Hi, the contractors who wash solar farms and big flat roofs for a living keep asking for a tracked solar panel cleaning robot that they can steer by radio from up to 150 m away. They work in pairs and carry their gear up by hand, so no single lift may exceed 35 kg, and getting it ready on the panels mustn't need tools. I see us selling about 200 a year. It should cost us no more than about 4,000 euros to make.

It drives on the wet glass itself, on slopes up to 15°, across gaps of up to 30 mm between modules. Keep the average pressure under the tracks below 5 kPa. It should clean a strip at least 1 m wide at 35 m/min or better, and measure no more than 1.4 m across so it fits their vans. They already charge 25.9 V lithium packs. Allow 450 W of motor power in all, and give them four hours of normal work on level panels per charge. Water comes from their own pump through a 13 mm hose: 6 l/min at 3 bar, though some pumps reach 8 bar. The hanging hose weighs up to 3 kg, so count on 30 N, and the robot mustn't drive over it.

It lives outdoors, in spray and full sun, up to 40 °C. It has to stay put on the slope without power, and notice the edge of the array in both directions. It must stop when the operator hits stop or the radio drops out, even if its own electronics have hung. Worn cleaning parts should be changeable on site with hand tools.

## Design

The glass sets the first limits. I allow 36 kg for the whole robot, which is 353 N. On a 15° slope, 91 N of that pulls downhill, and the hose adds 30 N. Four rubber wheels with 20 cm² patches would press at 44 kPa, nine times the limit. Two belts 100 mm wide, touching over 490 mm, average 353 N / 0.098 m² = 3.6 kPa, so it runs on belts.

**Driving and turning on wet glass**

The belts are T10 timing belts, 1,400 mm long, with a diamond-pattern rubber cover bought to a friction of 0.6 or more on wet glass. The tracks stand 386 mm apart. Turning on the spot scrubs with about 0.6 × 353 N × 0.49 m / 4 = 26 N m, or 67 N at each track. Climbing takes another 61 N each. Together that is 128 N at a pitch radius of 66.8 mm, or 8.6 N m. Each track gets a 150 W brushless motor on a 30:1 worm gearbox, rated 9 N m and 18 N m at its peak. At 3,000 rpm the 42-tooth pulleys move the belt at 100 × 0.42 m = 42 m/min.

Motors in line with the axles are the obvious alternative. Motor and brake alone are 127 mm long, so a pair takes 254 of the 268 mm between the side walls and leaves 14 mm for two gearboxes. The worm turns each motor fore and aft instead. Spring-applied brakes hold the robot when power goes.

The keyed stainless drive shaft plugs into the hollow gearbox output and runs in a bearing in the outer track plate. Aluminium hubs carry keys and bearings, because acetal pulleys would creep under them. A guide rib keeps each belt on its pulleys. It is 5 mm high, so the idler must come π × 5 = 15.7 mm forward before a belt slips off sideways, and its axle can run 17 mm forward. Each end of that axle has its own tension screw and four disc springs, set to 280 N. That puts 280 N in each run of belt. Peak torque shifts 135 N from one run to the other, so the slack side keeps 145 N. That holds at the temperature of setting: 30 K more doubles the pull, and what a cold morning leaves has still to be calculated.

Between the pulleys, two sprung rollers a side press the lower run down with 33 N each, so that the middle of the belt carries load too.

**A head that follows the glass and comes off by hand**

The 36 kg exceeds the permitted lift, so the robot must divide. The cleaning head weighs about 8 kg. Two tongues on it hook over studs on the body, and spring plungers lock them. The plungers ride in short curved slots, so the head floats on its bristles from 10° up to 3° down. The brush axis lies 154 mm from the hooks, so the lower stop lets it sink only 8 mm at a gap. A rigid mount would hang the brush's height on every pitch of the body.

The brush is 130 mm in diameter and 1,140 mm long, made of twelve bought sections that interlock on an aluminium tube. Its motor could sit in line with it, but gearbox and motor are 165 mm long. With some 30 mm of coupling they would add about 195 mm to the head that cleans nothing. I put the motor behind the beam and drive the brush by a short toothed belt outside the end plate. Left open, its nips could catch fingers, so a fixed cover of 1.5 mm aluminium encloses the belt and both pulleys, with no gap over 4 mm. That makes the head 1,253 mm wide over its screw heads. The brush itself can still catch a hand, so the main switch must be off before anyone handles the head. For new sections, the belt cover, hood, left end plate and collar come off and the sections slide out. A silicone wiper trails behind.

**Water and the hose**

Five fan nozzles of 1.2 l/min use the 6 l/min. They stand 252 mm apart and each wets about 335 mm with the head at its lowest, so the fans overlap. The hose could leave from a fixed point on the tail, but the first tight turn would then lay it under a track. I lead it along an arm that swivels freely. The arm reaches 640 mm from its pivot, and the rear corner of the belts is 580 mm away. With 30 N at the tip the post takes 19 N m, about 44 MPa at its threaded neck. A jerk of 100 N brings 146 MPa. Stainless 303 yields from about 190 MPa, so the nut's preload, which comes on top, needs its own sum.

**Keeping water out and heat in**

The body is a welded aluminium box, with 3 mm side walls and 2 mm deck and floor. The drive shafts leave through lip seals, and an O-ring lies between each gearbox flange and the wall. The hatch closes on a foam gasket, held by a 90 N magnet. In a fully sealed box, 4 K of warming adds 1.4 kPa. Over the gasket that is some 120 N, half of it felt at the catch. With the gasket's own push of up to 43 N there, that beats the magnet. So the hull breathes through a membrane vent that faces down in a recess of the floor. Cooling slots would let spray in. The price is that the heat of the electronics must leave through the skin.

A 58 Ah pack holds 25.9 × 58 = 1,500 Wh. On the level I estimate 70 W for the tracks and 170 W for the brush. The stop button or loss of radio drops a relay in the receiver, which feeds the contactor and both brakes, so a hung controller cannot keep the robot moving. Ultrasonic sensors look down at both ends. Motor leads end in coded plugs under the hatch, and the two front sockets have different keys.

**Making 200 a year**

The cost target rules out tooling. Body, hood and brackets are laser-cut and folded sheet, the belt cover is a bent strip welded to a flat face, and the beam is stock 20 × 40 profile. Hubs and shafts are turned. The pulleys are machined from acetal bar, since 800 a year would be slow to repay a mould. Gearmotors, belts, brush sections and fittings are bought.

The body is welded and painted first. Gearmotors go in through the hatch, and their nuts are tightened from outside. Pulleys and track plates follow, then the belts over the plates. The electrics tray is wired on the bench and dropped in, followed by battery, hatch and hose arm. The head is built separately and hooked on last.

**Check against the brief**

- Single lift: met by estimate, about 28 kg with the head off; to be weighed. The head comes off without tools.
- Cleaning strip, met: 1,140 mm. Width, met: 1,253 mm.
- Speed: met at 42 m/min at rated motor speed. At the 21 V of a nearly flat pack it falls to about 42 × 21 / 24 = 37 m/min, close enough to 35 to be tested under load.
- Slope: turning takes 8.6 of the rated 9 N m, but brush and wiper drag come on top and may call on the peak rating. How long the motors can give that has to be worked out. Grip on wet glass is to be tested.
- Glass pressure: met as an average over the footprint, 3.9 kPa with the hose's 30 N. The raised diamonds fill only about 63% of it, so they press at 6.2 kPa. Peaks under pulleys and rollers are higher and need a test on modules.
- Gaps of 30 mm: to be tested, also for false alarms from the edge sensors.
- Power: met, three motors of 150 W on a 25.9 V pack.
- Four hours: met by estimate on the level, 1,500 / 258 = 5.8 h with 18 W for the controls. At a constant full load of 22 A it would last 2.6 h.
- Water: nozzles sized for 6 l/min at 3 bar, before losses in hose and fittings, which are still to be added up; 8 bar to be tested. The hose on the arm needs a hand coupling to the contractors' own, which isn't in the model yet.
- Hose: the arm carries its 30 N and keeps it off the tracks behind the robot. Reversing over slack hose is still possible, so this is missed. A low guard behind both belts and across the space between them must push the hose away without standing in the rear sensor's view, where it could pass for glass. A straight bar would pass some 25 mm from the sensor's axis, so the shape of its middle has to be worked out; its clearance over gaps and module frames has to be tested.
- Spray: to be tested.
- 40 °C in full sun: missed. In black and yellow I would expect the skin to run about 23 K over the air, and long climbs on a 35 °C day could bring the pack to its thermal cut-out. Body and hatch are therefore white; whether that wins the missing 5 K or more has to be worked out and tested.
- Holding without power and stopping on a hung controller: provided, to be tested. A hung receiver could keep its relay closed, so it needs a watchdog that drops the relay; the model names none.
- Edge: the front sensor sits 385 mm ahead of the tracks' contact, the rear one only 108 mm behind it, or 0.15 s at full speed. So the control board must cap reversing at 10 m/min, or 0.17 m/s, which is not yet provided. I allow 0.3 s for sensor and brakes, which takes 50 mm. Downhill at 15°, with a friction of 0.6 and the hose pulling, (205 - 91 - 30) N / 36 kg slows the robot at 2.3 m/s², which takes another 6 mm. Ahead at 0.7 m/s, which the board must also hold as a cap on a full pack, the same sum gives about 315 mm, within the 371 mm at which the tilted front sensor meets the glass. The stopping distance is to be tested downhill on wet glass.
- Radio range of 150 m: to be tested.
- Site service: met; brush and wiper come apart with hand tools, though belt cover and hood have to come off before the brush sections.
- Cost: not costed; parts and labour must be priced against the 4,000 euros before release. Stock profile, folded sheet and bought drives serve it.

I have yet to put the hose guard, the hose's hand coupling and the receiver's watchdog into the model below, and they hold up the release.

design.py (build123d, millimetres) builds the pieces and their assembly, and ends with product, the parts list, where each made piece names the folder of its shop programs. Its other words: bodies: what moves as one, the first standing still; joins: how the copies of a body hold; joints: a tree, each at 0 in the pose drawn; stops: copies that meet at the end of a range; couples: gears, screws, belts and cables; rolls: how it runs on the floor; springs: their two ends; cables: drawn only; order: each copy with the way it comes from, and how far; show: about six seconds of the product at work; along: threaded on before the wire is fixed; yearly: how many are made in a year; spec: the ratings, loads, sizes and flows of such a product; drives: what moves each axis; tools: tool points with their payload. Part 1 of 4:

FILE: design.py
"""Tracked solar panel cleaning robot. It travels toward -x; its left side is -y."""
from math import acos, atan2, cos, degrees, dist, hypot, pi, radians, sin, sqrt, tan

from build123d import *


LEFT, RIGHT = SIDES = (-1, 1)
CUT = Mode.SUBTRACT
EDGE = 0.5  # lead-in chamfer
PITCH = {3: 0.5, 4: 0.7, 5: 0.8, 6: 1, 8: 1.25}
CLEAR = {3: 3.4, 4: 4.5, 5: 5.5, 6: 6.6, 8: 9}
BUTTON_HEAD = {3: (5.7, 1.65, 2), 4: (7.6, 2.2, 2.5), 5: (9.5, 2.75, 3), 6: (10.5, 3.3, 4)}  # ISO 7380
CAP_HEAD = {3: (5.5, 2.5), 4: (7, 3), 5: (8.5, 4), 6: (10, 5), 8: (13, 6)}  # ISO 4762
NUT = {3: (5.5, 2.4), 6: (10, 3)}  # ISO 4032 M3, ISO 4035 M6
SLOT_WASHER, END_WASHER, STUB_WASHER = (5.3, 10, 1), (6.4, 12, 1.6), (5.3, 15, 1.2)  # ISO 7089, ISO 7089, ISO 7093
O_RING, O_GROOVE = (45, 2.5), (45, 51.6, 1.9)  # the cord is squeezed 24%
BONDED_SEAL, LOCK_NUT, DOME_NUT, HEX_HEAD = (6.7, 11, 1), (5.2, 7), (4.8, 7.2, 12), (10, 4)  # M6: ISO 7040, DIN 1587, ISO 4017
CLINCH = {4: (5.4, 7.9, 2), 5: (6.4, 8.7, 2), 6: (8.7, 11, 4)}  # hole, body, height
B6000, B6001, B6003, B6901 = (10, 26, 8), (12, 28, 8), (17, 35, 10), (12, 24, 6)
STANDOFF = {3: 4.2, 4: 7.1}
G14, G14_PITCH, G14_CORE = 13.16, 1.337, 11.8  # ISO 228 G1/4
TIGHT, EASY = 0.01, -0.02  # on a shaft: k5 under a turning inner ring, g6 in a keyed hub or a standing inner ring
END_FLOAT, CLAMP_GAP = 0.5, 0.5  # end play of a hub; how far a shaft ends short of what its washer clamps
METAL_SEAT, SLIDING_SEAT = -0.01, 0.02  # bores that grip an outer ring, or let it float
TURNING_SEAT = -0.05  # R7: an aluminium hub keeps its grip on a 35 mm ring that turns under load, up to 50 C
PLASTIC_SEAT = -0.18  # 0.7% under: acetal keeps its grip on a 26 mm ring up to 90 C
KEY, KEY_DEPTH, KEYWAY_RISE = 5, 3, 2.3  # DIN 6885
THIN, SHEET, WALL = 1.5, 2, 3


def polar(radius, angle, centre=(0, 0)):
    return centre[0] + radius * cos(radians(angle)), centre[1] + radius * sin(radians(angle))


def grid(xs, ys):
    return [(x, y) for x in xs for y in ys]


def both(size, centre=0):
    return centre - size, centre + size


# Body
NOSE_X, TAIL_X, BODY_Y, DECK_Z = -320, 315, 137, 161
NOSE_SLOPE, SKIRT_Z = 36, 56
FLOOR_Z = 28
BAY_X, BAY_Z = 216, 102  # the floor steps up over the inner tensioners, which lie outside the hull and are reached from below
VENT_AT, VENT_THREAD, VENT_PITCH = (240, 0), 12, 1.5  # the hull breathes through the roof of that bay, out of the spray
VENT_TAIL, VENT_HEAD, VENT_NUT = 10, (16, 6), (17, 5)
INNER_Y, FLOOR_TOP = BODY_Y - WALL, FLOOR_Z + SHEET
BRACKET_SCREWS = grid(both(105), (83, 107))
SPARE_NUTS = grid(both(105), (91, 115))  # for a second head
SOCKETS, SOCKET_D, SOCKET_FLANGE = grid(both(22), (98,)), 22, 3
SOCKET_THREAD, SOCKET_PITCH, SOCKET_RIM, SOCKET_FLATS = 24, 1, 32, 30
MOTOR_CODE, SENSOR_CODE = [(0, SOCKET_D / 2)], grid(both(SOCKET_D / 2), (0,))  # keys: neither plug enters the other socket
SWITCH_AT, SWITCH_HOLE = (-88, 138), (22, 30)  # KCD4 cut-out
GAUGE_AT, GAUGE_HOLE = (88, 138), (54, 26)
BEZEL, PANEL_DEPTH, SOCKET_TAIL, PLUG_GRIP, PLUG_END = 3, 22, 14, 44, 64
REAR_SENSOR_Z = 137
DECK_RIB_H, DECK_RIB_X, BLIND_TAP = 25, 30, 8

# Hatch
LID_X, LID_L, LID_W, LID_H, LID_Z = 67, 420, 240, 14, 177
TAB_L, TAB_W = 22, 72
COAMING_X, COAMING_L, COAMING_W, COAMING_H = 64, 394, 220, 10
HATCH_R = 16  # the opening's corners are eased, as the hose arm bends the deck there
GASKET_W, GASKET_T = 8, 6
GASKET_RIM, GASKET_EYE = ((COAMING_L - SHEET + way * GASKET_W, COAMING_W - SHEET + way * GASKET_W, radius) for way, radius in ((1, 6), (-1, 2)))
HINGE_X, HINGE_Y, HINGE_Z, HINGE_W = -152, 80, 170, 48
HINGE_FOOT_SCREWS, HINGE_LEAF_SCREWS = grid((-11,), both(16)), grid(both(6), (-2,))
CATCH_X, CATCH_L, CATCH_W, STRIKER_T = 270, 8, 44, 2
BEACON_D, BEACON_H, BEACON_STUD, BEACON_TAIL, BEACON_BORE = 48, 36, 16, 10, 10
BEACON_RING, BEACON_GROOVE = (20, 2), (20, 25.4, 1.5)  # squeezed 25%, right over the nut
LEAF_REACH = LID_X - LID_L / 2 - HINGE_X

# Edge sensors
SHELF_L, SHELF_W, SHELF_H = 62, 64, 19
SHELF_SCREWS, SENSOR_SCREWS = grid(both(25), (12,)), grid((15, 54), both(15))
SENSOR_H, SENSOR_LEAD, GROMMET_D, GLAND_TAIL, CLIP_H = 15, (14, -10), 8, 5.5, 5.4
P_CLIP_T, P_CLIP_EYE = 1.2, (7, 2.6)

# Tracks
AXLE_X, AXLE_Z, TRACK_Y, BELT_W = 245, 73, 193, 100
BELT_PITCH, BELT_BACK, TOOTH_H, TOOTH_ROOT, TOOTH_TIP = 10, 2, 2.5, 5.3, 3.5  # DIN 7721 T10
RIB_W, RIB_H, GROOVE_W = 10, 5, 12
STUD_ROWS, STUD_FILES, STUD_H, STUD_GAP = 88, 10, 1.5, 1.6  # diamond tread
PULLEY_D, PULLEY_TEETH, PULLEY_GROOVE_D = 131.7, 42, 120  # the acetal grows to the 131.85 of DIN 7721 at 30 C
GAP_ROOT, GAP_DEPTH, GAP_FLANK = 3.4, 3.4, 25  # DIN 7721 T10 groove, form N
GROOVE = both(GROOVE_W / 2, BELT_W / 2)
DISH_D, DISH_DEPTH, DISH_R, HUB_D, HUB_L = 114, 40, 4, 46, 66
DRIVE_BARREL, IDLER_BARREL, HUB_PRESS, HUB_FLANGE = 30, 40, 0.08, (64, 5)  # aluminium hubs carry key and bearings
HUB_SCREWS, HUB_TAP = [polar(27, 15 + 60 * k) for k in range(6)], 13  # 110 N each at 18 N m
LIGHTENING_D, LIGHTENING_HOLES = 22, [polar(39, 45 + 120 * k) for k in range(3)]
BELT_Y, HUB_Y = TRACK_Y - BELT_W / 2, both(HUB_L / 2, TRACK_Y)
HUB_SINK = (BELT_W - HUB_L) / 2
PLATE_Y, PLATE_T = 249, 8
PLATE_FACE = PLATE_Y + PLATE_T
PLATE_ENDS, PLATE_H, PLATE_NECK, PLATE_SHOULDER, PLATE_WAIST = (-272, 282), 86, 46, 165, 185
WINDOW_L, WINDOW_H, WINDOW_Z = 130, 30, 3
SPACERS = grid(both(157), both(29)) + [(-13, -29)]  # from the axle line
KEEPER_SCREWS = grid(both(17.5, -AXLE_X), (0,))
FLANGE_STUDS = [polar(65 / 2, 45 + 90 * k) for k in range(4)]  # size 030 gearbox face
GEARBOX_FACE, FACE_D, REGISTER_D, OIL_SEAL = 29, 75, 55, (25, 47)  # size 030: the male h8 register stands 2.5 proud of the bolt face
FLANGE_T, SPIGOT_D, SPIGOT_L, RECESS_DEPTH = 7, 42, 9, 3  # the flange lies between gearbox and wall
SEAL, SEAL_LEAD, FLANGE_STUD_L, STUD_DEPTH = (20, 35, 7), 3, 28, 10.4
GEARBOX_BORE, GEARBOX_W, WORM_RISE, SHAFT_PLUG = 14, 63, 30, 56
FLANGE_Y = INNER_Y - FLANGE_T
GEARBOX_Y = FLANGE_Y - GEARBOX_FACE
SHAFT_Y = GEARBOX_Y + GEARBOX_W / 2 - SHAFT_PLUG
JOURNAL_L, SLEEVE_NOSE = 14, 2  # the belt bends the shaft at every turn, so it steps down close to its outer bearing
JOURNAL_Y = PLATE_FACE - JOURNAL_L
MOTOR_SPAN, BRAKE_L = (55, 150), 32  # along the worm
KEY_L, SHAFT_KEYS = 40, [(GEARBOX_BORE, GEARBOX_Y + 2), (B6003[0], TRACK_Y)]  # seat, middle
TENSION_TRAVEL = (-17, 4)  # 15.7 forward (pi x RIB_H) lets the guide rib over the rims of both pulleys
AXLE_D, AXLE_END_D, AXLE_SQUARE, AXLE_PLAY, AXLE_OUT, TENSION_SLOT = 22, 15, 12, 0.3, 18, (219, 270)
AXLE_Y, WALL_SLOT_X = (INNER_Y - AXLE_OUT, PLATE_FACE + AXLE_OUT), AXLE_X + sum(TENSION_TRAVEL) / 2
LUG_X, LUG_T, LUG_W, LUG_H, LUG_SCREWS = 207, 8, 25, 20, grid((0,), both(7))
INNER_LUG_X = 263
TENSION_SCREW_L, TENSION_GRIP, LUG_TAP, GEARBOX_TAP = 55, 9, 10, 11
DISC, DISCS, DISC_FREE, DISC_FITTED = (6.2, 12.5, 0.7), 4, 1, 0.9  # DIN 2093 A 12.5: 280 N at each end of an axle as set, 580 N when 30 K warmer

# Suspension
PIVOT_X, ROCKER_Y, ROCKER_T, ROCKER_R = 127, 240, 8, 11
ROLLER_D, ROLLER_W, ROLLER_X = 45, 86, 62
ROLLER_Z = AXLE_Z - PULLEY_D / 2 + TOOTH_H + ROLLER_D / 2
ROLLER_Y = both(ROLLER_W / 2, TRACK_Y)
ROLLER_AXLE_Y = ROLLER_Y[0] - END_FLOAT
ROCKER_FOOT, ROCKER_TOP = (ROLLER_X - PIVOT_X, ROLLER_Z - AXLE_Z), (-5, 37)
BUSH_D, PIVOT_D, PIVOT_L, ROCKER_PRESS = 12, 10, 10, 0.04
PIVOT_THREAD, POST_D, POST_L = 8, 6, 35
ANCHOR, SPRING_Y, SPRING_D, SPRING_WIRE = (60, 31), 229.5, 16, 2.2
SPRING_COILS, SPRING_FREE = 16, 56.5  # 4.9 N/mm: 58 N as fitted, 33 N on each roller; 148 N at the bump stop
SPRING_L = dist(ANCHOR, (PIVOT_X + ROCKER_TOP[0], ROCKER_TOP[1])) + POST_D  # inside the hooks, round both posts
DROOP_PIN, DROOP_AT = (4, 16), (-18, -28)  # stops a rocker 2 degrees down while its belt is off

# Hose arm
SWIVEL_X, BRIDGE_L, BRIDGE_W, BRIDGE_H, BRIDGE_FEET, BRIDGE_EYE = -209, 68, 84, 67, 124, 42
BRIDGE_SCREWS = grid(both(20), both(54))
BRIDGE_Z = DECK_Z + BRIDGE_H
ARM_ANGLE, ARM_REACH, ARM_W, ARM_WALL, ARM_R = -22, 640, 25, 1.5, 1
ARM_HUB_D, ARM_HUB_H, COLLAR_D, COLLAR_H, COLLAR_FLATS = 32, 30, 28, 3, 24
POST_THREAD, POST_PITCH, POST_TAIL, POST_NUT, WATER_BORE = 20, 1.5, 14, (27, 6), 7
ARM_JOURNAL, ARM_BUSH, ARM_THRUST, DOUBLER = 18, (20, 11), (26, 1), (64, 70, 4)
ARM_Z = BRIDGE_Z + COLLAR_H + ARM_THRUST[1] + ARM_HUB_H / 2
HUB_TOP, ARM_FLOAT = ARM_Z + ARM_HUB_H / 2 + ARM_THRUST[1], 0.2
HOSE_SLOT, HOSE_SLOT_W, HOSE_D, HOSE_RISE, FERRULE_END = (85, 225), 18, 13, 15, 75
COUPLER_Z, COUPLER_L, POST_TAP, ARM_ROOT, HOSE_SLOT_R = 204, 52, 10, 11, 6
ELBOW_SEAT, ELBOW_REACH, PIPE_THREAD_L = BRIDGE_Z - POST_TAIL - COUPLER_Z, 18, 8

# Head: u runs aft and w up from the middle of the beam
BEAM_X, HEAD_TILT, HEAD_Y = -413, 8, 597
HEAD_SINK, HEAD_FLOAT = -3, 10  # sunk to its stop, the head bends the bristles 8 mm
BEAM_U, BEAM_W, SLOT_W = 10, 20, 10  # half sizes of the 20 x 40 slot 6 profile
SLOT_MOUTH, SLOT_LIP, SLOT_ROOM, SLOT_DEPTH, BEAM_PORT = 6.2, 1.8, 11, 6, 4.2
BEAM_VOID = [(-8.2, -2.8), (-6, -2.8), (-2.6, -6), (2.6, -6), (6, -2.8), (8.2, -2.8), (8.2, 2.8), (6, 2.8), (2.6, 6), (-2.6, 6), (-6, 2.8), (-8.2, 2.8)]
BEAM_TAP, LEAD_HOLE, MOTOR_LEAD_Y, SENSOR_LEAD_Y = 18, 8, (130, 235, 345), -70
BRUSH_AT, BRUSH_D, BRUSH_L, BRUSH_SECTIONS = (-94, 9), 130, 1140, 12
BEAM_Z = BRUSH_D / 2 - BRUSH_AT[0] * sin(radians(HEAD_TILT)) - BRUSH_AT[1] * cos(radians(HEAD_TILT))
CORE_D, CORE_WALL, SLEEVE_D, PLUG_L = 28, 2, 40, 40
CORE_SEAT, STUB_PRESS = (24.5, PLUG_L + 2), 0.05  # in the reamed ends the fit alone carries 100 N m, against 7 at the peak
STUB_KNURL = (18, 34)  # a straight knurl behind the plain pilot
BRUSH_COLLAR, COLLAR_SCREW, COLLAR_SCREW_Z = (44, 16), (5, 8), 10.5
BRUSH_FLOAT = 2  # between the collars, for the sections to grow in the sun
BRUSH_SPAN = BRUSH_L + BRUSH_FLOAT
CORE_L, DOG_W, DOG_H, DOG_PLAY = BRUSH_SPAN + 2 * BRUSH_COLLAR[1], 8, 6, 0.2
TUFT_RINGS, TUFTS, TUFT_W = 8, 30, 8
HOOD_FRONT, HOOD_TOP, HOOD_HEM = -173, 94, 45
HOOD_LINE = [(BEAM_U, BEAM_W + THIN), (-BEAM_U, BEAM_W + THIN), (-35, 73), (-68, HOOD_TOP), (HOOD_FRONT, HOOD_TOP), (HOOD_FRONT, HOOD_HEM)]
HOOD_SCREWS, INLET_L, INLET_W = (-586, -293, 0, 293, 586), 36, 44
FRONT_SENSOR_W = 72
END_T, END_ARM, END_EYE_R, EAR_U, EAR_W, EAR_Y = 10, (-18, 9), 19, -62, 14, 6
BRUSH_BELT_CENTRES, SMALL_PULLEY_D, SMALL_TEETH, SMALL_BELT_W = 145, 37, 24, 12  # HTD 5M-410
MOTOR_AT = (BRUSH_AT[0] + sqrt(BRUSH_BELT_CENTRES**2 - BRUSH_AT[1] ** 2), 0)
MOTOR_D, GEARHEAD_L, BRUSH_MOTOR_L, PILOT_D = 60, 80, 85, 40
MOTOR_SCREWS = [polar(26, 45 + 90 * k) for k in range(4)]
MOTOR_SHIFT = 1.5  # play of its pilot and screws, to tension the belt
SMALL_PULLEY_Y, SMALL_HUB_D, SMALL_HUB_L, MOTOR_SHAFT_L = HEAD_Y + END_T, 28, 8, 35
STUB_KEY, MOTOR_KEY, SMALL_KEY_L, SMALL_KEY_Z = (12, 4, 7.5), (14, 5, 9), 20, 11  # DIN 6885: shaft, width, top above the axis
SET_SCREW_L, SET_SCREW_Z, MOTOR_GLAND, GLAND_L = 5, 5.5, (0, -19), 17
MOTOR_EYE_R, BRUSH_KEEPERS = 22, [polar(15.5, angle, BRUSH_AT) for angle in both(90)]
COVER_H, COVER_R, COVER_LIP, COVER_SCREWS = 31, 20, 44, [(-45, 4), (17, 2)]  # the screws stand inside the loop of the belt
COVER_LINE = [(-92, -23), (8, -23), (20, -28), (84, -28), (84, 35), (-120.5, 35), (-120.5, -23), (-96, -23)]  # open by 4 mm at its lowest corner, to drain
HANDLE_Y, HANDLE_CENTRES, HANDLE_H, HANDLE_W, HANDLE_SEAT = 272, 120, 44, 22, 7
WIPER_U, WIPER_T, WIPER_DROP, WIPER_ROW, STRIP_H = -10.5, 3, -42, -34, 16
WIPER_KNEE, WIPER_SWEEP, WIPER_LIP, WIPER_R = -56.7, 58, 29, 22  # as the glass bends it
WIPER_Y = HEAD_Y - 1
WIPER_SCREWS = [168 * (k - 3.5) for k in range(8)]
ANGLE_SCREWS = (-540, -290, 0, 290, 540)
PIPE_D, PIPE_BORE, FITTING_D, FITTING_L, FITTING_STOP, FITTING_EAR, NOZZLE_TIP = 8, 5, 15, 20, 7, 9, 38
PIPE_U, PIPE_W, NOZZLE_PITCH = HOOD_FRONT + THIN + FITTING_D / 2, 82, 252

# Head mount
BRACKET_T, BRACKET_R, BRACKET_Y, BRACKET_Z = 4, 5, (90, 126), (70, 118)
CHEEK = [(-331, BRACKET_Z[1]), (-389, 72, 8), (-372, 46, 8), (-331, BRACKET_Z[0])]
HOOK_AT, PLUNGER_AT, HOOK_D, PLUNGER_PIN, PLUNGER_THREAD, PLUNGER_PITCH = (60, 2), (38, -10), 10, 6, 12, 1.5
PLUNGER_STROKE, SLOT_PLAY, HOOK_PLAY, HOOK_LEAD, TONGUE_TAPER = 6, 0.2, 0.1, 1, 48
TEE_W, TEE_BASE, TONGUE_T, TONGUE_END, TONGUE_TIP = 56, 7, 10, 68, (-10, 14)
TEE_Y, TEE_SCREWS = BRACKET_Y[1] + 0.5 + TONGUE_T / 2, grid(both(19), both(SLOT_W))

# Inside the body
BATTERY_X, BATTERY_L, BATTERY_W, BATTERY_H = 127, 160, 200, 112
CRADLE_H, PAD_T, PAD, STRAP_W, STRAP_T = 32, 10, (150, 70, 5), 25, 1.5
CRADLE_L, CRADLE_W = BATTERY_L + 1 + 2 * SHEET, BATTERY_W + 1 + 2 * SHEET
BATTERY_Z = FLOOR_TOP + SHEET + PAD_T
TRAY_ENDS, TRAY_W, TRAY_T, STANDOFF_L = (-254, 42), 124, 4, 10
WING_X, WING_W = -56, 208  # behind the motors the tray is as wide as the hatch lets through
TRAY_Z = FLOOR_Z + STANDOFF_L
TRAY_TOP = TRAY_Z + TRAY_T
TRAY_SCREWS, TRAY_FEET = grid((-116,), both(55.5)) + grid((35,), both(40)), grid((-232,), both(48))
BOARD_AT, BOARD_L, BOARD_W, BOARD_T = (-12, -9), 80, 116, 1.6
BOARD_HOLES, BOARD_HOLE_D = grid(both(35), both(53)), 3.2
BOARD_Z = TRAY_Z + STANDOFF_L
UNIT_EAR, UNIT_FOOT, TERMINAL_H = 6, 3, 8  # each unit stands at (x, y, angle), and has an ear at either end of its case
DRIVERS_AT, DRIVER_SIZE, DRIVER_TERMINALS = [(-114, y, 0) for y in (0, *both(34))], (92, 28, 56), [(-38, 0), (-26, 0), (40, 0)]  # on edge: minus, plus, signals
MOTOR_PLUG_X, MOTOR_PLUG, MOTOR_PLUG_H = 11, (41, 12), 20  # 8 poles at 5.08, facing up under the hatch
CONTACTOR_AT, CONTACTOR_SIZE, CONTACTOR_TERMINALS = (-230, 0, 90), (42, 40, 44), grid(both(12), (-8,)) + grid(both(6), (12,))
BUSBAR_AT, BUSBAR_SIZE, BUSBAR_TERMINALS = (-190, 0, 90), (84, 22, 16), [(14 * k - 35, 0) for k in range(6)]
FUSE_AT, FUSE_SIZE, FUSE_TERMINALS = (-6, -89, 0), (60, 26, 24), grid(both(15), (0,))  # ISO 8820-5 SF30 (MIDI): 41 long, M5 at 30 centres
FUSE_BLOCK_AT, FUSE_BLOCK_SIZE, FUSE_BLOCK_TERMINALS = (-6, 80, 0), (70, 44, 32), grid(both(26), (-14, 0, 14))  # ISO 8820-3 blades
RECEIVER_AT, RECEIVER_SIZE = (-10, 80), (60, 40, 20)  # on the right wall
BATTERY_PLUG = (BATTERY_X - 50, -38)
PACK_PLUG, PACK_PLUG_RISE = (32, 13), 8.5
BOARD_PLUGS = {
    "right driver": (-33, -36), "left driver": (-33, -16), "brush driver": (-33, 4), "front sensor": (-33, 24),
    "left brake": (-22, -51), "beacon": (-6, -51), "switch": (18, -51), "contactor": (33, -30), "supply": (33, -2), "stop": (33, 15), "receiver": (33, 32),
    "right brake": (-22, 51), "gauge": (-4, 51), "rear sensor": (16, 51),
}

# Turned pieces: (diameter, length) of each step, and the length of its cone if it enters a lip seal
SPACER = [(12, PLATE_Y - BODY_Y)]
SPACER_TAP, SPACER_FLATS, SPACER_GRIP = 15, 10, (22, 34)
PULLEY = [(PULLEY_D, BELT_W)]
HUB_FACE = DISH_DEPTH - HUB_SINK
DRIVE_HUB, IDLER_HUB = ([(d, HUB_FACE - HUB_FLANGE[1]), HUB_FLANGE, (d + HUB_PRESS, HUB_L - HUB_FACE)] for d in (DRIVE_BARREL, IDLER_BARREL))
IDLER_SEAT, ROLLER_SEAT = (B6003[1] + TURNING_SEAT, B6003[2]), (B6000[1] + PLASTIC_SEAT, B6000[2])
PLATE_SEAT, BRUSH_SEAT, FLOATING_SEAT = B6001[1] + METAL_SEAT, B6901[1] + METAL_SEAT, B6901[1] + SLIDING_SEAT
DRIVE_BORE, IDLER_BORE = [(B6003[0], HUB_L)], [IDLER_SEAT, (31, HUB_L - 2 * B6003[2]), IDLER_SEAT]
FLANGE = [(78, FLANGE_T), (SPIGOT_D, SPIGOT_L)]
FLANGE_BORE = [(REGISTER_D, RECESS_DEPTH), (30, FLANGE_T + SPIGOT_L - RECESS_DEPTH - SEAL[2] - 1), (SEAL[1] + METAL_SEAT, SEAL[2] + 1)]
DRIVE_SHAFT = [(GEARBOX_BORE + EASY, SHAFT_PLUG), (SEAL[0], HUB_Y[0] - SHAFT_Y - SHAFT_PLUG, SEAL_LEAD), (B6003[0] + EASY, JOURNAL_Y - HUB_Y[0]), (B6001[0] + TIGHT, JOURNAL_L)]
DRIVE_SLEEVE = [(24, PLATE_Y - HUB_Y[1] - SLEEVE_NOSE - END_FLOAT), (16, SLEEVE_NOSE)]
IDLER_AXLE = [(AXLE_END_D, AXLE_OUT + WALL + AXLE_PLAY), (AXLE_D, HUB_Y[0] - BODY_Y - AXLE_PLAY), (B6003[0] + EASY, PLATE_Y - HUB_Y[0] - AXLE_PLAY), (AXLE_END_D, AXLE_OUT + PLATE_T + AXLE_PLAY)]
AXLE_TAPS = [y - AXLE_Y[0] for y in (INNER_Y - LUG_H / 2, PLATE_FACE + LUG_H / 2)]
CIRCLIP, CIRCLIP_Y = (16.2, 21, 1), 245  # DIN 471 17 x 1
CIRCLIP_GROOVE = (AXLE_Y[1] - CIRCLIP_Y - CIRCLIP[2], AXLE_Y[1] - CIRCLIP_Y + 0.1)  # from the outer end
IDLER_SLEEVE = [(22, CIRCLIP_Y - HUB_Y[1] - END_FLOAT)]
SLEEVE_PLAY, END_TAP = 0.1, 12
SLEEVE_RECESS = JOURNAL_Y - HUB_Y[1] + 1
DRIVE_SLEEVE_BORE = [(B6003[0] + SLEEVE_PLAY, SLEEVE_RECESS), (B6001[0] + SLEEVE_PLAY, PLATE_Y - HUB_Y[1] - SLEEVE_RECESS - END_FLOAT)]
BRUSH_COLLAR_BORE = [(CORE_D + 2 * SLEEVE_PLAY, BRUSH_COLLAR[1])]
ROLLER = [(ROLLER_D, (ROLLER_W - GROOVE_W) / 2), (36, GROOVE_W), (ROLLER_D, (ROLLER_W - GROOVE_W) / 2)]
ROLLER_BORE = [ROLLER_SEAT, (22, ROLLER_W - 2 * B6000[2]), ROLLER_SEAT]
ROLLER_AXLE = [(B6000[0] + EASY, ROLLER_W + END_FLOAT), (14, ROCKER_Y - ROLLER_Y[1]), (B6000[0] + ROCKER_PRESS, ROCKER_T - 0.5)]  # the last step is knurled
HOOK_STUD = [(HOOK_D - HOOK_PLAY, TONGUE_T + 1), (15, 3)]
SWIVEL_POST = [(POST_THREAD, POST_TAIL - 3), (17.7, 3), (COLLAR_D, COLLAR_H), (ARM_JOURNAL - 0.05, HUB_TOP + ARM_FLOAT - BRIDGE_Z - COLLAR_H)]
ARM_HUB, ARM_HUB_BORE = [(ARM_HUB_D, ARM_HUB_H)], [(ARM_BUSH[0], ARM_HUB_H)]
STUB = [(CORE_SEAT[0] + STUB_PRESS, PLUG_L), (CORE_D, 4), (20, HEAD_Y - CORE_L / 2 - 6), (15.5, END_T - B6901[2] + 2)]
CORE_BORE = [CORE_SEAT, (CORE_D - 2 * CORE_WALL, CORE_L - 2 * CORE_SEAT[1]), CORE_SEAT]
CORE_SCREWS = both(BRUSH_SPAN / 2 + COLLAR_SCREW_Z, CORE_L / 2)
SMALL_PULLEY_L = SMALL_HUB_L + SMALL_BELT_W + 3
IDLE_STUB, DRIVE_STUB = (STUB + [(B6901[0] + TIGHT, B6901[2] + more - CLAMP_GAP)] for more in (0, SMALL_PULLEY_L))
STUB_KEY_Z = SMALL_PULLEY_Y + SMALL_KEY_Z - CORE_L / 2 + PLUG_L


# ---------------------------------------------------------------- features

def outline(points, plane=Plane.XY):
    """A sketch through (x, y) or (x, y, corner radius)."""
    with BuildSketch(plane) as sketch:
        turn = sum(a[0] * b[1] - a[1] * b[0] for a, b in zip(points, points[1:] + points[:1]))
        Polygon(*[p[:2] for p in (points if turn > 0 else points[::-1])], align=None)
        for p in points:
            if len(p) == 3:
                fillet(sketch.vertices().sort_by_distance((p[0], p[1], 0))[0], p[2])
    return sketch.sketch


def folded(line, thickness, radius):
    """The section of a bent sheet that lies to the left of a line."""
    ways = [atan2(b[1] - a[1], b[0] - a[0]) for a, b in zip(line, line[1:])]
    near, far = [], []
    for point, before, after in zip(line, ways[:1] + ways, ways + ways[-1:]):
        turn = (after - before + pi) % (2 * pi) - pi
        across = polar(thickness / cos(turn / 2), degrees(before + turn / 2) + 90, point)
        near.append((*point, radius + thickness * (turn > 0)) if turn else point)
        far.append((*across, radius + thickness * (turn < 0)) if turn else across)
    return near + far[::-1]


def length(steps):
    return sum(step[1] for step in steps)


def contour(steps, inside=False, start=0):
    """(radius, z) along a stepped shaft or bore, with a lead-in on each edge."""
    points, z, way = [], start, -1 if inside else 1
    for k, (d, long, *cone) in enumerate(steps):
        r = d / 2
        first, last = (not 0 <= n < len(steps) or way * (d - steps[n][0]) > 2 * EDGE for n in (k - 1, k + 1))
        rise, run = (2 * EDGE, cone[0]) if cone else (EDGE, EDGE)
        points += [(r - way * rise, z), (r, z + run)] if first else [(r, z)]
        z += long
        points += [(r, z - EDGE), (r - way * EDGE, z)] if last else [(r, z)]
    return points


def spun(points, mode=Mode.ADD):
    """Revolves a line of (radius, z) about z."""
    closed = [(0, points[0][1])] * bool(points[0][0]) + points + [(0, points[-1][1])] * bool(points[-1][0])
    revolve(outline(closed, Plane.XZ), Axis.Z, mode=mode)


def prism(points, start, end, plane=Plane.XY, mode=Mode.ADD):
    extrude(outline(points, plane.offset(start)), end - start, dir=plane.z_dir, mode=mode)


def rounds(d, start, end, at=((0, 0),), plane=Plane.XY, mode=Mode.ADD):
    with BuildSketch(plane.offset(start)) as sketch, Locations(*at):
        Circle(d / 2)
    extrude(sketch.sketch, end - start, mode=mode)


def holes(d, start, end, at=((0, 0),), plane=Plane.XY):
    rounds(d, start, end, at, plane, CUT)


def pads(width, height, start, end, at=((0, 0),), plane=Plane.XY, radius=0, mode=Mode.ADD):
    with BuildSketch(plane.offset(start)) as sketch, Locations(*at):
        RectangleRounded(width, height, radius) if radius else Rectangle(width, height)
    extrude(sketch.sketch, end - start, mode=mode)


def slots(long, wide, start, end, at=((0, 0),), plane=Plane.XY, angle=0, mode=CUT):
    with BuildSketch(plane.offset(start)) as sketch, Locations(*at):
        SlotOverall(long, wide, rotation=angle)
    extrude(sketch.sketch, end - start, mode=mode)


def hexagon(across, start, end, at=((0, 0),), plane=Plane.XY, mode=Mode.ADD):
    with BuildSketch(plane.offset(start)) as sketch, Locations(*at):
        RegularPolygon(across / 2, 6, major_radius=False)
    extrude(sketch.sketch, end - start, mode=mode)


def flats(across, start, end):
    pads(2 * across, across, start, end, grid((0,), both(across)), mode=CUT)


def drilled_depth(size, depth):
    return depth + 3 * PITCH[size]


def tapped(size, depth, mouth, way):
    """A blind tapped hole, with the tap drill's run-on and point."""
    core, floor = (size - PITCH[size]) / 2, drilled_depth(size, depth)
    with BuildPart() as tool:
        spun([(size / 2, 0), (size / 2, depth), (core, depth), (core, floor), (0, floor + core * tan(radians(31)))])
    add(Plane(mouth, z_dir=way) * tool.part, mode=CUT)


def pan(long, wide, high, thickness):
    """A sheet on z = 0 with four flanges folded up, and relieved corners."""
    corner = 2 * thickness + 0.5
    for plane, span, run in ((Plane.XZ, long, wide), (Plane.YZ, wide, long)):
        line = [(-span / 2, high), (-span / 2, 0), (span / 2, 0), (span / 2, high)]
        prism(folded(line, thickness, thickness), *both(run / 2 - corner), plane)
    for side in SIDES:
        ears = [(0, (corner + high) / 2)]
        pads(long - 2 * thickness - 0.4, high - corner, side * wide / 2, side * (wide / 2 - thickness), ears, Plane.XZ)
        pads(wide - 2 * thickness - 0.4, high - corner, side * long / 2, side * (long / 2 - thickness), ears, Plane.YZ)


def shifted(points, x=0, y=0):
    return [(p[0] + x, p[1] + y) for p in points]


def head_point(u, w):
    """x and z of a point of the head."""
    return polar(hypot(u, w), degrees(atan2(w, u)) + HEAD_TILT, (BEAM_X, BEAM_Z))


# ---------------------------------------------------------------- body

DECK_LINE = [(TAIL_X, SKIRT_Z), (TAIL_X, DECK_Z), (NOSE_X + NOSE_SLOPE, DECK_Z), (NOSE_X, DECK_Z - NOSE_SLOPE), (NOSE_X, SKIRT_Z)]
RAMP = SKIRT_Z - FLOOR_Z
KEEL_LINE = [(NOSE_X + SHEET, SKIRT_Z), (NOSE_X + SHEET + RAMP, FLOOR_Z), (TAIL_X - SHEET - RAMP, FLOOR_Z), (TAIL_X - SHEET, SKIRT_Z)]
FLOOR_LINE = KEEL_LINE[:2] + [(BAY_X, FLOOR_Z), (BAY_X, BAY_Z), (TAIL_X - SHEET, BAY_Z)]
HINGE_NUTS = [p for y in both(HINGE_Y) for p in shifted(HINGE_FOOT_SCREWS, HINGE_X, y)]
LID_SCREWS = [p for y in both(HINGE_Y) for p in shifted(HINGE_LEAF_SCREWS, y, HINGE_Z)]
UNITS = [(place, DRIVER_SIZE) for place in DRIVERS_AT] + [(CONTACTOR_AT, CONTACTOR_SIZE), (FUSE_AT, FUSE_SIZE), (BUSBAR_AT, BUSBAR_SIZE), (FUSE_BLOCK_AT, FUSE_BLOCK_SIZE)]
UNIT_SCREWS = [polar(reach, angle, (x, y)) for (x, y, angle), size in UNITS for reach in both(size[0] / 2 + UNIT_EAR)]
BOARD_SCREWS = shifted(BOARD_HOLES, *BOARD_AT)


def make_deck():
    with BuildPart() as deck:
        prism(folded(DECK_LINE, SHEET, SHEET), *both(INNER_Y), Plane.XZ)
        top, front, rear = (DECK_Z - SHEET, DECK_Z), (NOSE_X, NOSE_X + SHEET), (TAIL_X - SHEET, TAIL_X)
        pads(COAMING_L - 2 * SHEET, COAMING_W - 2 * SHEET, *top, [(COAMING_X, 0)], radius=HATCH_R, mode=CUT)
        holes(CLINCH[5][0], *top, shifted(BRIDGE_SCREWS, SWIVEL_X))
        holes(CLINCH[4][0], *top, HINGE_NUTS)
        holes(CLINCH[6][0], *front, BRACKET_SCREWS, Plane.YZ)
        holes(SOCKET_THREAD + 0.3, *front, SOCKETS, Plane.YZ)
        holes(CLINCH[6][0], *rear, SPARE_NUTS, Plane.YZ)
        holes(CLINCH[4][0], *rear, shifted(SHELF_SCREWS, 0, REAR_SENSOR_Z), Plane.YZ)
        holes(GROMMET_D + 0.3, *rear, shifted([SENSOR_LEAD], 0, REAR_SENSOR_Z), Plane.YZ)
        pads(*SWITCH_HOLE, *rear, [SWITCH_AT], Plane.YZ, mode=CUT)
        pads(*GAUGE_HOLE, *rear, [GAUGE_AT], Plane.YZ, mode=CUT)
    return deck.part


def make_floor():
    with BuildPart() as floor:
        prism(folded(FLOOR_LINE, SHEET, SHEET), *both(INNER_Y), Plane.XZ)
        holes(STANDOFF[4], FLOOR_Z, FLOOR_TOP, TRAY_SCREWS)
        holes(VENT_THREAD + 0.3, BAY_Z, BAY_Z + SHEET, [VENT_AT])
    return floor.part


def make_side_wall():
    with BuildPart() as wall:
        prism(folded(DECK_LINE, SHEET, SHEET)[: len(DECK_LINE)] + folded(KEEL_LINE, SHEET, SHEET)[: len(KEEL_LINE)], 0, WALL)
        holes(SPIGOT_D + 0.2, 0, WALL, [(-AXLE_X, AXLE_Z)])
        holes(CLEAR[6], 0, WALL, shifted(FLANGE_STUDS, -AXLE_X, AXLE_Z))
        holes(6, 0, WALL, shifted(SPACERS, 0, AXLE_Z))
        pads(TENSION_TRAVEL[1] - TENSION_TRAVEL[0] + AXLE_SQUARE, AXLE_SQUARE + AXLE_PLAY, 0, WALL, [(WALL_SLOT_X, AXLE_Z)], radius=1, mode=CUT)
        holes(CLEAR[4], 0, WALL, shifted(LUG_SCREWS, INNER_LUG_X, AXLE_Z))
    return wall.part


def make_deck_rib():  # carries the hose arm's moment to the side walls
    with BuildPart() as rib:
        pads(2 * INNER_Y, DECK_RIB_H, 0, WALL)
    return rib.part


def make_coaming():
    """Half of the rim that keeps water out of the hatch opening."""
    with BuildPart() as coaming:
        x, y = COAMING_L / 2, COAMING_W / 2
        prism(folded([(-x + SHEET, -y), (x, -y), (x, y)], SHEET, SHEET), 0, COAMING_H)
    return coaming.part


def make_battery_tray():
    with BuildPart() as tray:
        pan(CRADLE_L, CRADLE_W, CRADLE_H, SHEET)
        slots(STRAP_W + 4, 3, *both(CRADLE_L / 2), [(0, SHEET + PAD_T - 1.5)], Plane.YZ)
    return tray.part


def make_battery_pad():
    with BuildPart() as pad:
        pads(*PAD[:2], 0, PAD_T, radius=PAD[2])
    return pad.part


def make_equipment_tray():
    half = [(TRAY_ENDS[0], TRAY_W / 2), (WING_X, TRAY_W / 2), (WING_X, WING_W / 2), (TRAY_ENDS[1], WING_W / 2)]
    with BuildPart() as tray:
        prism(half + [(x, -y) for x, y in half[::-1]], 0, TRAY_T)
        fillet(tray.edges().filter_by(Axis.Z), 5)
        holes(CLEAR[4], 0, TRAY_T, TRAY_SCREWS)
        holes(4, 0, TRAY_T, UNIT_SCREWS)
        holes(STANDOFF[3], 0, TRAY_T, BOARD_SCREWS)
    return tray.part


def make_control_board():
    with BuildPart() as board:
        pads(BOARD_L, BOARD_W, 0, BOARD_T)
        holes(BOARD_HOLE_D, 0, BOARD_T, BOARD_HOLES)
    return board.part


def make_lid():
    """Built as it lies on the brake, top face down. The tab is left standing between the halves of the rear flange."""
    root, tip = LID_L / 2 - 3 * SHEET, LID_L / 2 + TAB_L
    with BuildPart() as lid:
        pan(LID_L, LID_W, LID_H, SHEET)
        pads(TAB_W + 2 * SHEET, 2 * LID_H, root, tip, plane=Plane.YZ, mode=CUT)
        prism([(root, -TAB_W / 2), (tip, -TAB_W / 2, 14), (tip, TAB_W / 2, 14), (root, TAB_W / 2)], 0, SHEET)
        holes(BEACON_STUD + 0.4, 0, SHEET)
        holes(CLEAR[3], -LID_L / 2, -LID_L / 2 + SHEET, [(y, LID_Z - z) for y, z in LID_SCREWS], Plane.YZ)
    return lid.part


def make_lid_skirt():
    """Closes the rear flange under the tab."""
    with BuildPart() as skirt:
        pads(TAB_W + 2 * SHEET, LID_H - SHEET, 0, SHEET)
    return skirt.part


def make_lid_gasket():
    with BuildPart() as gasket:
        for (long, wide, radius), mode in ((GASKET_RIM, Mode.ADD), (GASKET_EYE, CUT)):
            pads(long, wide, 0, GASKET_T, radius=radius, mode=mode)
    return gasket.part


def make_striker():
    with BuildPart() as striker:
        pads(CATCH_L, CATCH_W, 0, STRIKER_T, radius=1)
    return striker.part


def make_sensor_bracket():
    with BuildPart() as bracket:
        prism(folded([(0, SHELF_H), (0, 0), (SHELF_L, 0)], SHEET, SHEET), *both(SHELF_W / 2), Plane.XZ)
        fillet(bracket.edges().filter_by(Axis.Z).group_by(Axis.X)[-1], 10)
        fillet(bracket.edges().filter_by(Axis.X).group_by(Axis.Z)[-1], 4)
        holes(CLEAR[3], 0, SHEET, SENSOR_SCREWS)
        holes(CLEAR[4], 0, SHEET, SHELF_SCREWS, Plane.YZ)
    return bracket.part


def make_left_head_bracket():
    hook, pin = head_point(*HOOK_AT), head_point(*PLUNGER_AT)
    reach, bearing = dist(hook, pin), degrees(atan2(pin[1] - hook[1], pin[0] - hook[0]))
    play = degrees(SLOT_PLAY / 2 / reach)
    with BuildPart() as bracket:
        prism(folded([(CHEEK[1][0], -BRACKET_Y[1]), (NOSE_X, -BRACKET_Y[1]), (NOSE_X, -BRACKET_Y[0])], BRACKET_T, BRACKET_R), CHEEK[2][1], BRACKET_Z[1])
        prism([(NOSE_X, BRACKET_Z[0]), (NOSE_X, BRACKET_Z[1])] + CHEEK, *BRACKET_Y, Plane.XZ, Mode.INTERSECT)
        fillet(bracket.edges().filter_by(Axis.X).group_by(Axis.Y)[-1], 5)
        slots(CLEAR[6] + 3, CLEAR[6], NOSE_X - BRACKET_T, NOSE_X, BRACKET_SCREWS[:2], Plane.YZ, 90)  # to set the height of the head
        holes(6.2, *BRACKET_Y, [hook], Plane.XZ)
        with BuildSketch(Plane.XZ.offset(BRACKET_Y[1])):  # the plunger's float slot
            SlotArc(Edge.make_three_point_arc(*[polar(reach, bearing - a, hook) for a in (HEAD_SINK + play, HEAD_FLOAT / 2, HEAD_FLOAT - play)]), PLUNGER_PIN + SLOT_PLAY)
        extrude(amount=BRACKET_T, both=True, mode=CUT)
    return bracket.part


def make_right_head_bracket():
    with BuildPart() as bracket:
        mirror(make_left_head_bracket(), Plane.XZ)
    return bracket.part


def make_hook_stud():
    with BuildPart() as stud:
        spun(contour(HOOK_STUD))
        holes(6, 0, length(HOOK_STUD))
    return stud.part


# ---------------------------------------------------------------- tracks

PIVOTS, ANCHORS = grid(both(PIVOT_X), (0,)), grid(both(ANCHOR[0]), ANCHOR[1:])
DROOP_PINS = grid(both(PIVOT_X + DROOP_AT[0]), DROOP_AT[1:])


def make_track_plate():
    neck, high = PLATE_NECK / 2, PLATE_H / 2
    front, rear = PLATE_ENDS[0] + neck, PLATE_ENDS[1] - neck
    upper = [(rear, neck), (PLATE_WAIST, neck, 20), (PLATE_SHOULDER, high, 20), (-PLATE_SHOULDER, high, 20), (-PLATE_WAIST, neck, 20), (front, neck)]
    with BuildPart() as plate:
        prism(upper + [(x, -y, *r) for x, y, *r in upper[::-1]], 0, PLATE_T)
        rounds(PLATE_NECK, 0, PLATE_T, [(front, 0), (rear, 0)])
        pads(WINDOW_L, WINDOW_H, 0, PLATE_T, [(0, WINDOW_Z)], radius=12, mode=CUT)
        pads(TENSION_SLOT[1] - TENSION_SLOT[0], AXLE_SQUARE + AXLE_PLAY, 0, PLATE_T, [(sum(TENSION_SLOT) / 2, 0)], radius=3, mode=CUT)
        holes(PLATE_SEAT, 0, PLATE_T, [(-AXLE_X, 0)])
        holes(CLEAR[6], 0, PLATE_T, SPACERS)
        holes(CLEAR[4], 0, PLATE_T, shifted(LUG_SCREWS, LUG_X))
        holes(PIVOT_THREAD, 0, PLATE_T, PIVOTS)
        holes(DROOP_PIN[0], 0, PLATE_T, DROOP_PINS)
        holes(POST_D, 0, PLATE_T, ANCHORS)
        holes(4, 0, PLATE_T, KEEPER_SCREWS)
    return plate.part


def make_spacer():
    with BuildPart() as spacer:
        spun(contour(SPACER))
        flats(SPACER_FLATS, *SPACER_GRIP)
        tapped(6, SPACER_TAP, (0, 0, 0), (0, 0, 1))
        tapped(6, SPACER_TAP, (0, 0, length(SPACER)), (0, 0, -1))
    return spacer.part


def track_pulley(barrel):
    """Toothed rim, guide groove, dishes and web; the hub's flange is screwed to the web from z = 0."""
    floor, rim = BELT_W - DISH_DEPTH, PULLEY_D / 2
    mouth = GAP_ROOT / 2 + GAP_DEPTH * tan(radians(GAP_FLANK))
    gap = outline([(rim - GAP_DEPTH, -GAP_ROOT / 2), (rim, -mouth), (rim, mouth), (rim - GAP_DEPTH, GAP_ROOT / 2)])
    with BuildPart() as pulley:
        spun(contour(PULLEY))
        holes(PULLEY_D, *GROOVE)
        rounds(PULLEY_GROOVE_D, *GROOVE)
        spun([(DISH_D / 2, 0), (DISH_D / 2, DISH_DEPTH, DISH_R)], CUT)
        spun([(HUB_D / 2, BELT_W - HUB_SINK), (HUB_D / 2, floor, DISH_R), (DISH_D / 2, floor, DISH_R), (DISH_D / 2, BELT_W)], CUT)
        spun(contour([(barrel, HUB_L - HUB_FACE)], True, DISH_DEPTH), CUT)
        holes(LIGHTENING_D, 0, BELT_W, LIGHTENING_HOLES)
        for x, y in HUB_SCREWS:
            tapped(5, HUB_TAP, (x, y, DISH_DEPTH), (0, 0, 1))
        with BuildSketch(), PolarLocations(0, PULLEY_TEETH, 180 / PULLEY_TEETH):
            add(gap)
        extrude(amount=BELT_W, mode=CUT)
    return pulley.part


def make_drive_pulley():
    return track_pulley(DRIVE_BARREL)


def make_idler_pulley():
    return track_pulley(IDLER_BARREL)


def hub_blank(steps, bore):
    spun(contour(steps))
    spun(contour(bore, True), CUT)
    holes(CLEAR[5], 0, HUB_FACE, HUB_SCREWS)


def make_drive_hub():
    with BuildPart() as hub:
        hub_blank(DRIVE_HUB, DRIVE_BORE)
        reach = B6003[0] / 2 + KEYWAY_RISE
        pads(reach, KEY, 0, HUB_L, [(reach / 2, 0)], mode=CUT)
    return hub.part


def make_idler_hub():
    with BuildPart() as hub:
        hub_blank(IDLER_HUB, IDLER_BORE)
    return hub.part


def make_axle_flange():
    """Its recess takes the gearbox's register; its spigot carries the lip seal out through the wall, so water meets the O-ring before the studs."""
    with BuildPart() as flange:
        spun(contour(FLANGE))
        spun(contour(FLANGE_BORE, True), CUT)
        holes(CLEAR[6], 0, FLANGE_T, FLANGE_STUDS)
        add(Pos(0, 0, FLANGE_T - O_GROOVE[2]) * make_ring(*O_GROOVE), mode=CUT)
    return flange.part


def make_drive_shaft():
    with BuildPart() as shaft:
        spun(contour(DRIVE_SHAFT))
        for seat, y in SHAFT_KEYS:
            slots(KEY_L, KEY, seat / 2 - KEY_DEPTH, seat / 2, [(0, y - SHAFT_Y)], Plane.YZ, 90)
    return shaft.part


def make_drive_sleeve():
    with BuildPart() as sleeve:
        spun(contour(DRIVE_SLEEVE))
        spun(contour(DRIVE_SLEEVE_BORE, True), CUT)
    return sleeve.part

def make_idler_axle():
    """Its square ends slide in the side wall and the track plate, and each has a tension screw, so the belt pulls midway between two supports."""
    top = length(IDLER_AXLE)
    with BuildPart() as axle:
        spun(contour(IDLER_AXLE))
        for span in ((0, IDLER_AXLE[0][1]), (top - IDLER_AXLE[-1][1], top)):
            pads(AXLE_SQUARE, AXLE_SQUARE, *span, [polar(AXLE_SQUARE, 90 * k) for k in range(4)], mode=CUT)
        groove = [top - z for z in CIRCLIP_GROOVE]
        holes(B6003[0], *groove)
        rounds(CIRCLIP[0], *groove)
        holes(6, *both(AXLE_SQUARE / 2), grid((0,), AXLE_TAPS), Plane.YZ)
    return axle.part


def make_idler_sleeve():
    with BuildPart() as sleeve:
        spun(contour(IDLER_SLEEVE))
        spun(contour([(B6003[0] + SLEEVE_PLAY, length(IDLER_SLEEVE))], True), CUT)
    return sleeve.part


def make_tension_lug():
    with BuildPart() as lug:
        pads(LUG_T, LUG_W, 0, LUG_H)
        holes(CLEAR[6], *both(LUG_T / 2), [(0, LUG_H / 2)], Plane.YZ)
        holes(4 - PITCH[4], 0, LUG_H, LUG_SCREWS)
        holes(4, 0, LUG_TAP, LUG_SCREWS)
    return lug.part


def make_rocker():
    with BuildPart() as rocker:
        with BuildSketch() as crank:
            for end in (ROCKER_FOOT, ROCKER_TOP):
                SlotCenterPoint((end[0] / 2, end[1] / 2), end, 2 * ROCKER_R)
            fillet(crank.vertices().sort_by_distance((-ROCKER_R, ROCKER_R / 2, 0))[0], 10)
        extrude(amount=ROCKER_T)
        holes(BUSH_D, 0, ROCKER_T)
        holes(B6000[0], 0, ROCKER_T, [ROCKER_FOOT])
        holes(POST_D, 0, ROCKER_T, [ROCKER_TOP])
    return rocker.part


def make_road_roller():
    with BuildPart() as roller:
        spun(contour(ROLLER))
        spun(contour(ROLLER_BORE, True), CUT)
    return roller.part


def make_roller_axle():
    with BuildPart() as axle:
        spun(contour(ROLLER_AXLE))
        tapped(6, END_TAP, (0, 0, 0), (0, 0, 1))
    return axle.part


def make_rocker_spring():
    return make_ring(SPRING_D - 2 * SPRING_WIRE, SPRING_D, SPRING_L)


def round_track(radius, run):
    """The place at a distance along a loop about both axles; its x points outward."""
    straight, bend = 2 * AXLE_X, pi * radius
    half, run = divmod(run, straight + bend)
    if run < straight:
        place = Location((AXLE_X - run, radius), 90)
    else:
        angle = 90 + degrees((run - straight) / radius)
        place = Location(polar(radius, angle, (-AXLE_X, 0)), angle)
    return Rot(0, 0, 180 * half) * place


def band(centres, inner, outer, width):
    with BuildSketch() as loop:
        SlotCenterToCenter(centres, 2 * outer)
        SlotCenterToCenter(centres, 2 * inner, mode=CUT)
    extrude(loop.sketch, width / 2, both=True)


def make_track_belt():
    radius, straight = PULLEY_D / 2, 2 * AXLE_X
    runs = list(range(0, straight, BELT_PITCH)) + [straight + pi * PULLEY_D * k / PULLEY_TEETH for k in range(PULLEY_TEETH // 2)]
    tooth = outline([(-TOOTH_H, -TOOTH_TIP / 2), (0.1, -TOOTH_ROOT / 2), (0.1, TOOTH_ROOT / 2), (-TOOTH_H, TOOTH_TIP / 2)])
    with BuildPart() as belt:
        with BuildSketch():
            SlotCenterToCenter(straight, PULLEY_D + 2 * BELT_BACK)
            SlotCenterToCenter(straight, PULLEY_D, mode=CUT)
            with Locations([Rot(0, 0, half) * round_track(radius, run) for half in (0, 180) for run in runs]):
                add(tooth)
        extrude(amount=BELT_W / 2, both=True)
        band(straight, radius - RIB_H, radius + 1, RIB_W)
    return belt.part


def make_track_tread():
    base = AXLE_Z - STUD_H
    step, file = (4 * AXLE_X + 2 * pi * base) / STUD_ROWS, (BELT_W - 1) / STUD_FILES
    along, across = step / 2 - STUD_GAP, (file - STUD_GAP) / 2
    with BuildPart() as stud:
        prism([(-along, 0), (0, -across), (along, 0), (0, across)], -1, STUD_H, Plane.YZ)
    places = [round_track(base, step * (row + 0.3) / 2) * Pos(0, 0, file * (k + (row % 2 + 1 - STUD_FILES) / 2)) for row in range(2 * STUD_ROWS) for k in range(STUD_FILES - row % 2)]
    with BuildPart() as tread:
        band(2 * AXLE_X, PULLEY_D / 2 + BELT_BACK, base, BELT_W)
        with Locations(places):
            add(stud.part, clean=False)
    return tread.part


# ---------------------------------------------------------------- hose arm

def make_swivel_bridge():
    half = [(BRIDGE_FEET / 2, WALL), (BRIDGE_W / 2, WALL), (BRIDGE_W / 2, BRIDGE_H)]
    with BuildPart() as bridge:
        prism(folded(half + [(-y, z) for y, z in half[::-1]], WALL, WALL), *both(BRIDGE_L / 2), Plane.YZ)
        corners = bridge.edges().filter_by(Axis.Z).group_by(Axis.Y)
        fillet(corners[0] + corners[-1], 4)
        holes(BRIDGE_EYE, *both(BRIDGE_W / 2), [(0, BRIDGE_H / 2)], Plane.XZ)
        holes(CLEAR[5], 0, WALL, BRIDGE_SCREWS)
        holes(POST_THREAD + 0.4, BRIDGE_H - WALL, BRIDGE_H)
    return bridge.part


def make_bridge_doubler():  # spreads the arm's moment to the legs
    with BuildPart() as doubler:
        pads(*DOUBLER[:2], 0, DOUBLER[2], radius=4)
        holes(POST_THREAD + 0.4, 0, DOUBLER[2])
    return doubler.part


def make_swivel_post():  # a jerk of 100 N at the arm's tip puts 150 MPa in its neck
    top = length(SWIVEL_POST)
    with BuildPart() as post:
        spun(contour(SWIVEL_POST))
        flats(COLLAR_FLATS, POST_TAIL, POST_TAIL + COLLAR_H)
        holes(WATER_BORE, 0, top)
        for end, way in ((0, 1), (top, -1)):
            holes(G14_CORE, end, end + way * (POST_TAP + 4))
            holes(G14, end, end + way * POST_TAP)
    return post.part


def make_arm_hub():
    with BuildPart() as hub:
        spun(contour(ARM_HUB))
        spun(contour(ARM_HUB_BORE, True), CUT)
    return hub.part


def make_arm_tube():
    with BuildPart() as tube:
        pads(ARM_W, ARM_W, ARM_ROOT, ARM_REACH, plane=Plane.YZ, radius=ARM_R)
        pads(ARM_W - 2 * ARM_WALL, ARM_W - 2 * ARM_WALL, ARM_ROOT, ARM_REACH, plane=Plane.YZ, mode=CUT)
        holes(ARM_HUB_D, *both(ARM_W / 2))
        pads(HOSE_SLOT[1] - HOSE_SLOT[0], HOSE_SLOT_W, 0, ARM_W / 2, [(sum(HOSE_SLOT) / 2, 0)], radius=HOSE_SLOT_R, mode=CUT)
    return tube.part


# ---------------------------------------------------------------- head

def beam_outline():
    """The outside of the 20 x 40 profile, with its six slots."""
    half = [(SLOT_MOUTH / 2, 0), (SLOT_MOUTH / 2, SLOT_LIP), (SLOT_ROOM / 2, SLOT_LIP), (SLOT_ROOM / 2, 3.3), (2.8, SLOT_DEPTH)]
    slot = [(-across, deep) for across, deep in half] + half[::-1]
    side = [(BEAM_U - deep, w + across) for w in both(SLOT_W) for across, deep in slot]
    points = [(BEAM_U, -BEAM_W, EDGE)] + side + [(BEAM_U, BEAM_W, EDGE)] + [(-across, BEAM_W - deep) for across, deep in slot]
    return points + [(-u, -w, *r) for u, w, *r in points]


def make_beam():
    with BuildPart() as beam:
        prism(beam_outline(), *both(HEAD_Y))
        prism(BEAM_VOID, *both(HEAD_Y), mode=CUT)
        ports = grid((0,), both(SLOT_W))
        holes(BEAM_PORT, *both(HEAD_Y), ports)
        for side in SIDES:
            holes(5, side * HEAD_Y, side * (HEAD_Y - BEAM_TAP), ports)
        holes(LEAD_HOLE, *both(BEAM_U), [(0, -SENSOR_LEAD_Y)], Plane.YZ)
    return beam.part


FITTING_SCREWS = [(side * y, PIPE_W - FITTING_EAR) for side in SIDES for y in (*both(FITTING_EAR, NOZZLE_PITCH), 2 * NOZZLE_PITCH - FITTING_EAR)]
FITTING_STUDS = grid(both(FITTING_EAR), (PIPE_W - FITTING_EAR,))


def make_hood():
    with BuildPart() as hood:
        prism(folded(HOOD_LINE, THIN, THIN), *both(HEAD_Y - THIN), Plane.XZ)
        front = (HOOD_FRONT, HOOD_FRONT + THIN)
        holes(CLEAR[5], BEAM_W, BEAM_W + THIN, grid((0,), HOOD_SCREWS))
        pads(2 * INLET_L, INLET_W, HOOD_TOP - 3 * THIN, HOOD_TOP, [(HOOD_FRONT, 0)], radius=2, mode=CUT)
        holes(CLEAR[3], *front, FITTING_SCREWS, Plane.YZ)
        holes(CLINCH[4][0], *front, shifted(SHELF_SCREWS, 0, FRONT_SENSOR_W), Plane.YZ)
        holes(3, *front, FITTING_STUDS, Plane.YZ)
        for stud in CLIP_STUDS:
            holes(3, 0, THIN, plane=Plane(stud))
        holes(GROMMET_D, *front, [(-SENSOR_LEAD[0], FRONT_SENSOR_W + SENSOR_LEAD[1])], Plane.YZ)
    return hood.part


def make_left_hood_end():
    ear_w = END_ARM[1]
    hem = ear_w + 3 * THIN
    lower = [(-128, 40, 30), (EAR_U - EAR_W, hem), (-BEAM_U - EDGE, hem), (-BEAM_U - EDGE, BEAM_W + THIN + 1)]
    with BuildPart() as end:
        prism(folded(HOOD_LINE, THIN, THIN)[2 : len(HOOD_LINE)] + lower, -THIN, 0, Plane.XZ)
        prism(folded([(-END_T - 1, ear_w), (THIN, ear_w), (THIN, hem + 1)], THIN, THIN), *both(EAR_W / 2, EAR_U), Plane.YZ)
        holes(CLEAR[4], ear_w, ear_w + THIN, [(EAR_U, -EAR_Y)])
    return end.part


def make_right_hood_end():
    with BuildPart() as end:
        mirror(make_left_hood_end(), Plane.XZ)
    return end.part


def brush_arm(rear, eye, ear_z, step=(-BEAM_U, BEAM_W)):
    """The arm of either end plate; rear is the outline from the beam aft, eye that round the bearing, and step the corner where the top drops to the ear."""
    prism(rear + [(*step, 2), (step[0], END_ARM[1], 2)] + eye, 0, END_T)
    holes(CLEAR[5], 0, END_T, grid((0,), both(SLOT_W)))
    tapped(4, LUG_TAP, (EAR_U, END_ARM[1], ear_z), (0, -1, 0))


def make_end_plate():
    """Its bearing floats in the open eye, so that the plate slides off for a change of brush sections."""
    (u, w), (low, high) = BRUSH_AT, END_ARM
    eye = [(u + 9, high), (u + 3, high + 9), (u + 3, w + END_EYE_R, 2), (u - END_EYE_R, w + END_EYE_R, END_EYE_R - 1), (u - END_EYE_R, low, 22)]
    with BuildPart() as plate:
        brush_arm([(BEAM_U, low, 2), (BEAM_U, BEAM_W, 2)], eye, EAR_Y)
        holes(FLOATING_SEAT, 0, END_T, [BRUSH_AT])
    return plate.part


def make_motor_plate():
    """Its bearing locates the roller, between a shoulder and the heads of two screws."""
    (u, w), (low, high), r = BRUSH_AT, END_ARM, MOTOR_EYE_R
    eye = [(u + r, high, 2), (u + r, w + r, r - 4), (u - r, w + r, r - 4), (u - r, low, r - 4)]  # closed
    front, rear = both(MOTOR_D / 2 + 2, MOTOR_AT[0])
    with BuildPart() as plate:
        pad = [(front, -MOTOR_D / 2, 3), (rear, -MOTOR_D / 2, 3), (rear, MOTOR_D / 2, 3)]
        brush_arm([(BEAM_U, low, 3)] + pad, eye, END_T - EAR_Y, (EAR_U + 10, MOTOR_D / 2))  # tall enough to close the back of the belt cover
        holes(B6901[1] - 3, 0, END_T, [BRUSH_AT])
        holes(BRUSH_SEAT, 0, B6901[2], [BRUSH_AT])
        holes(4, 0, END_T, BRUSH_KEEPERS)
        holes(5, 0, END_T, COVER_SCREWS)
        holes(PILOT_D + MOTOR_SHIFT, 0, END_T, [MOTOR_AT])
        holes(5 + MOTOR_SHIFT, 0, END_T, shifted(MOTOR_SCREWS, *MOTOR_AT))
    return plate.part
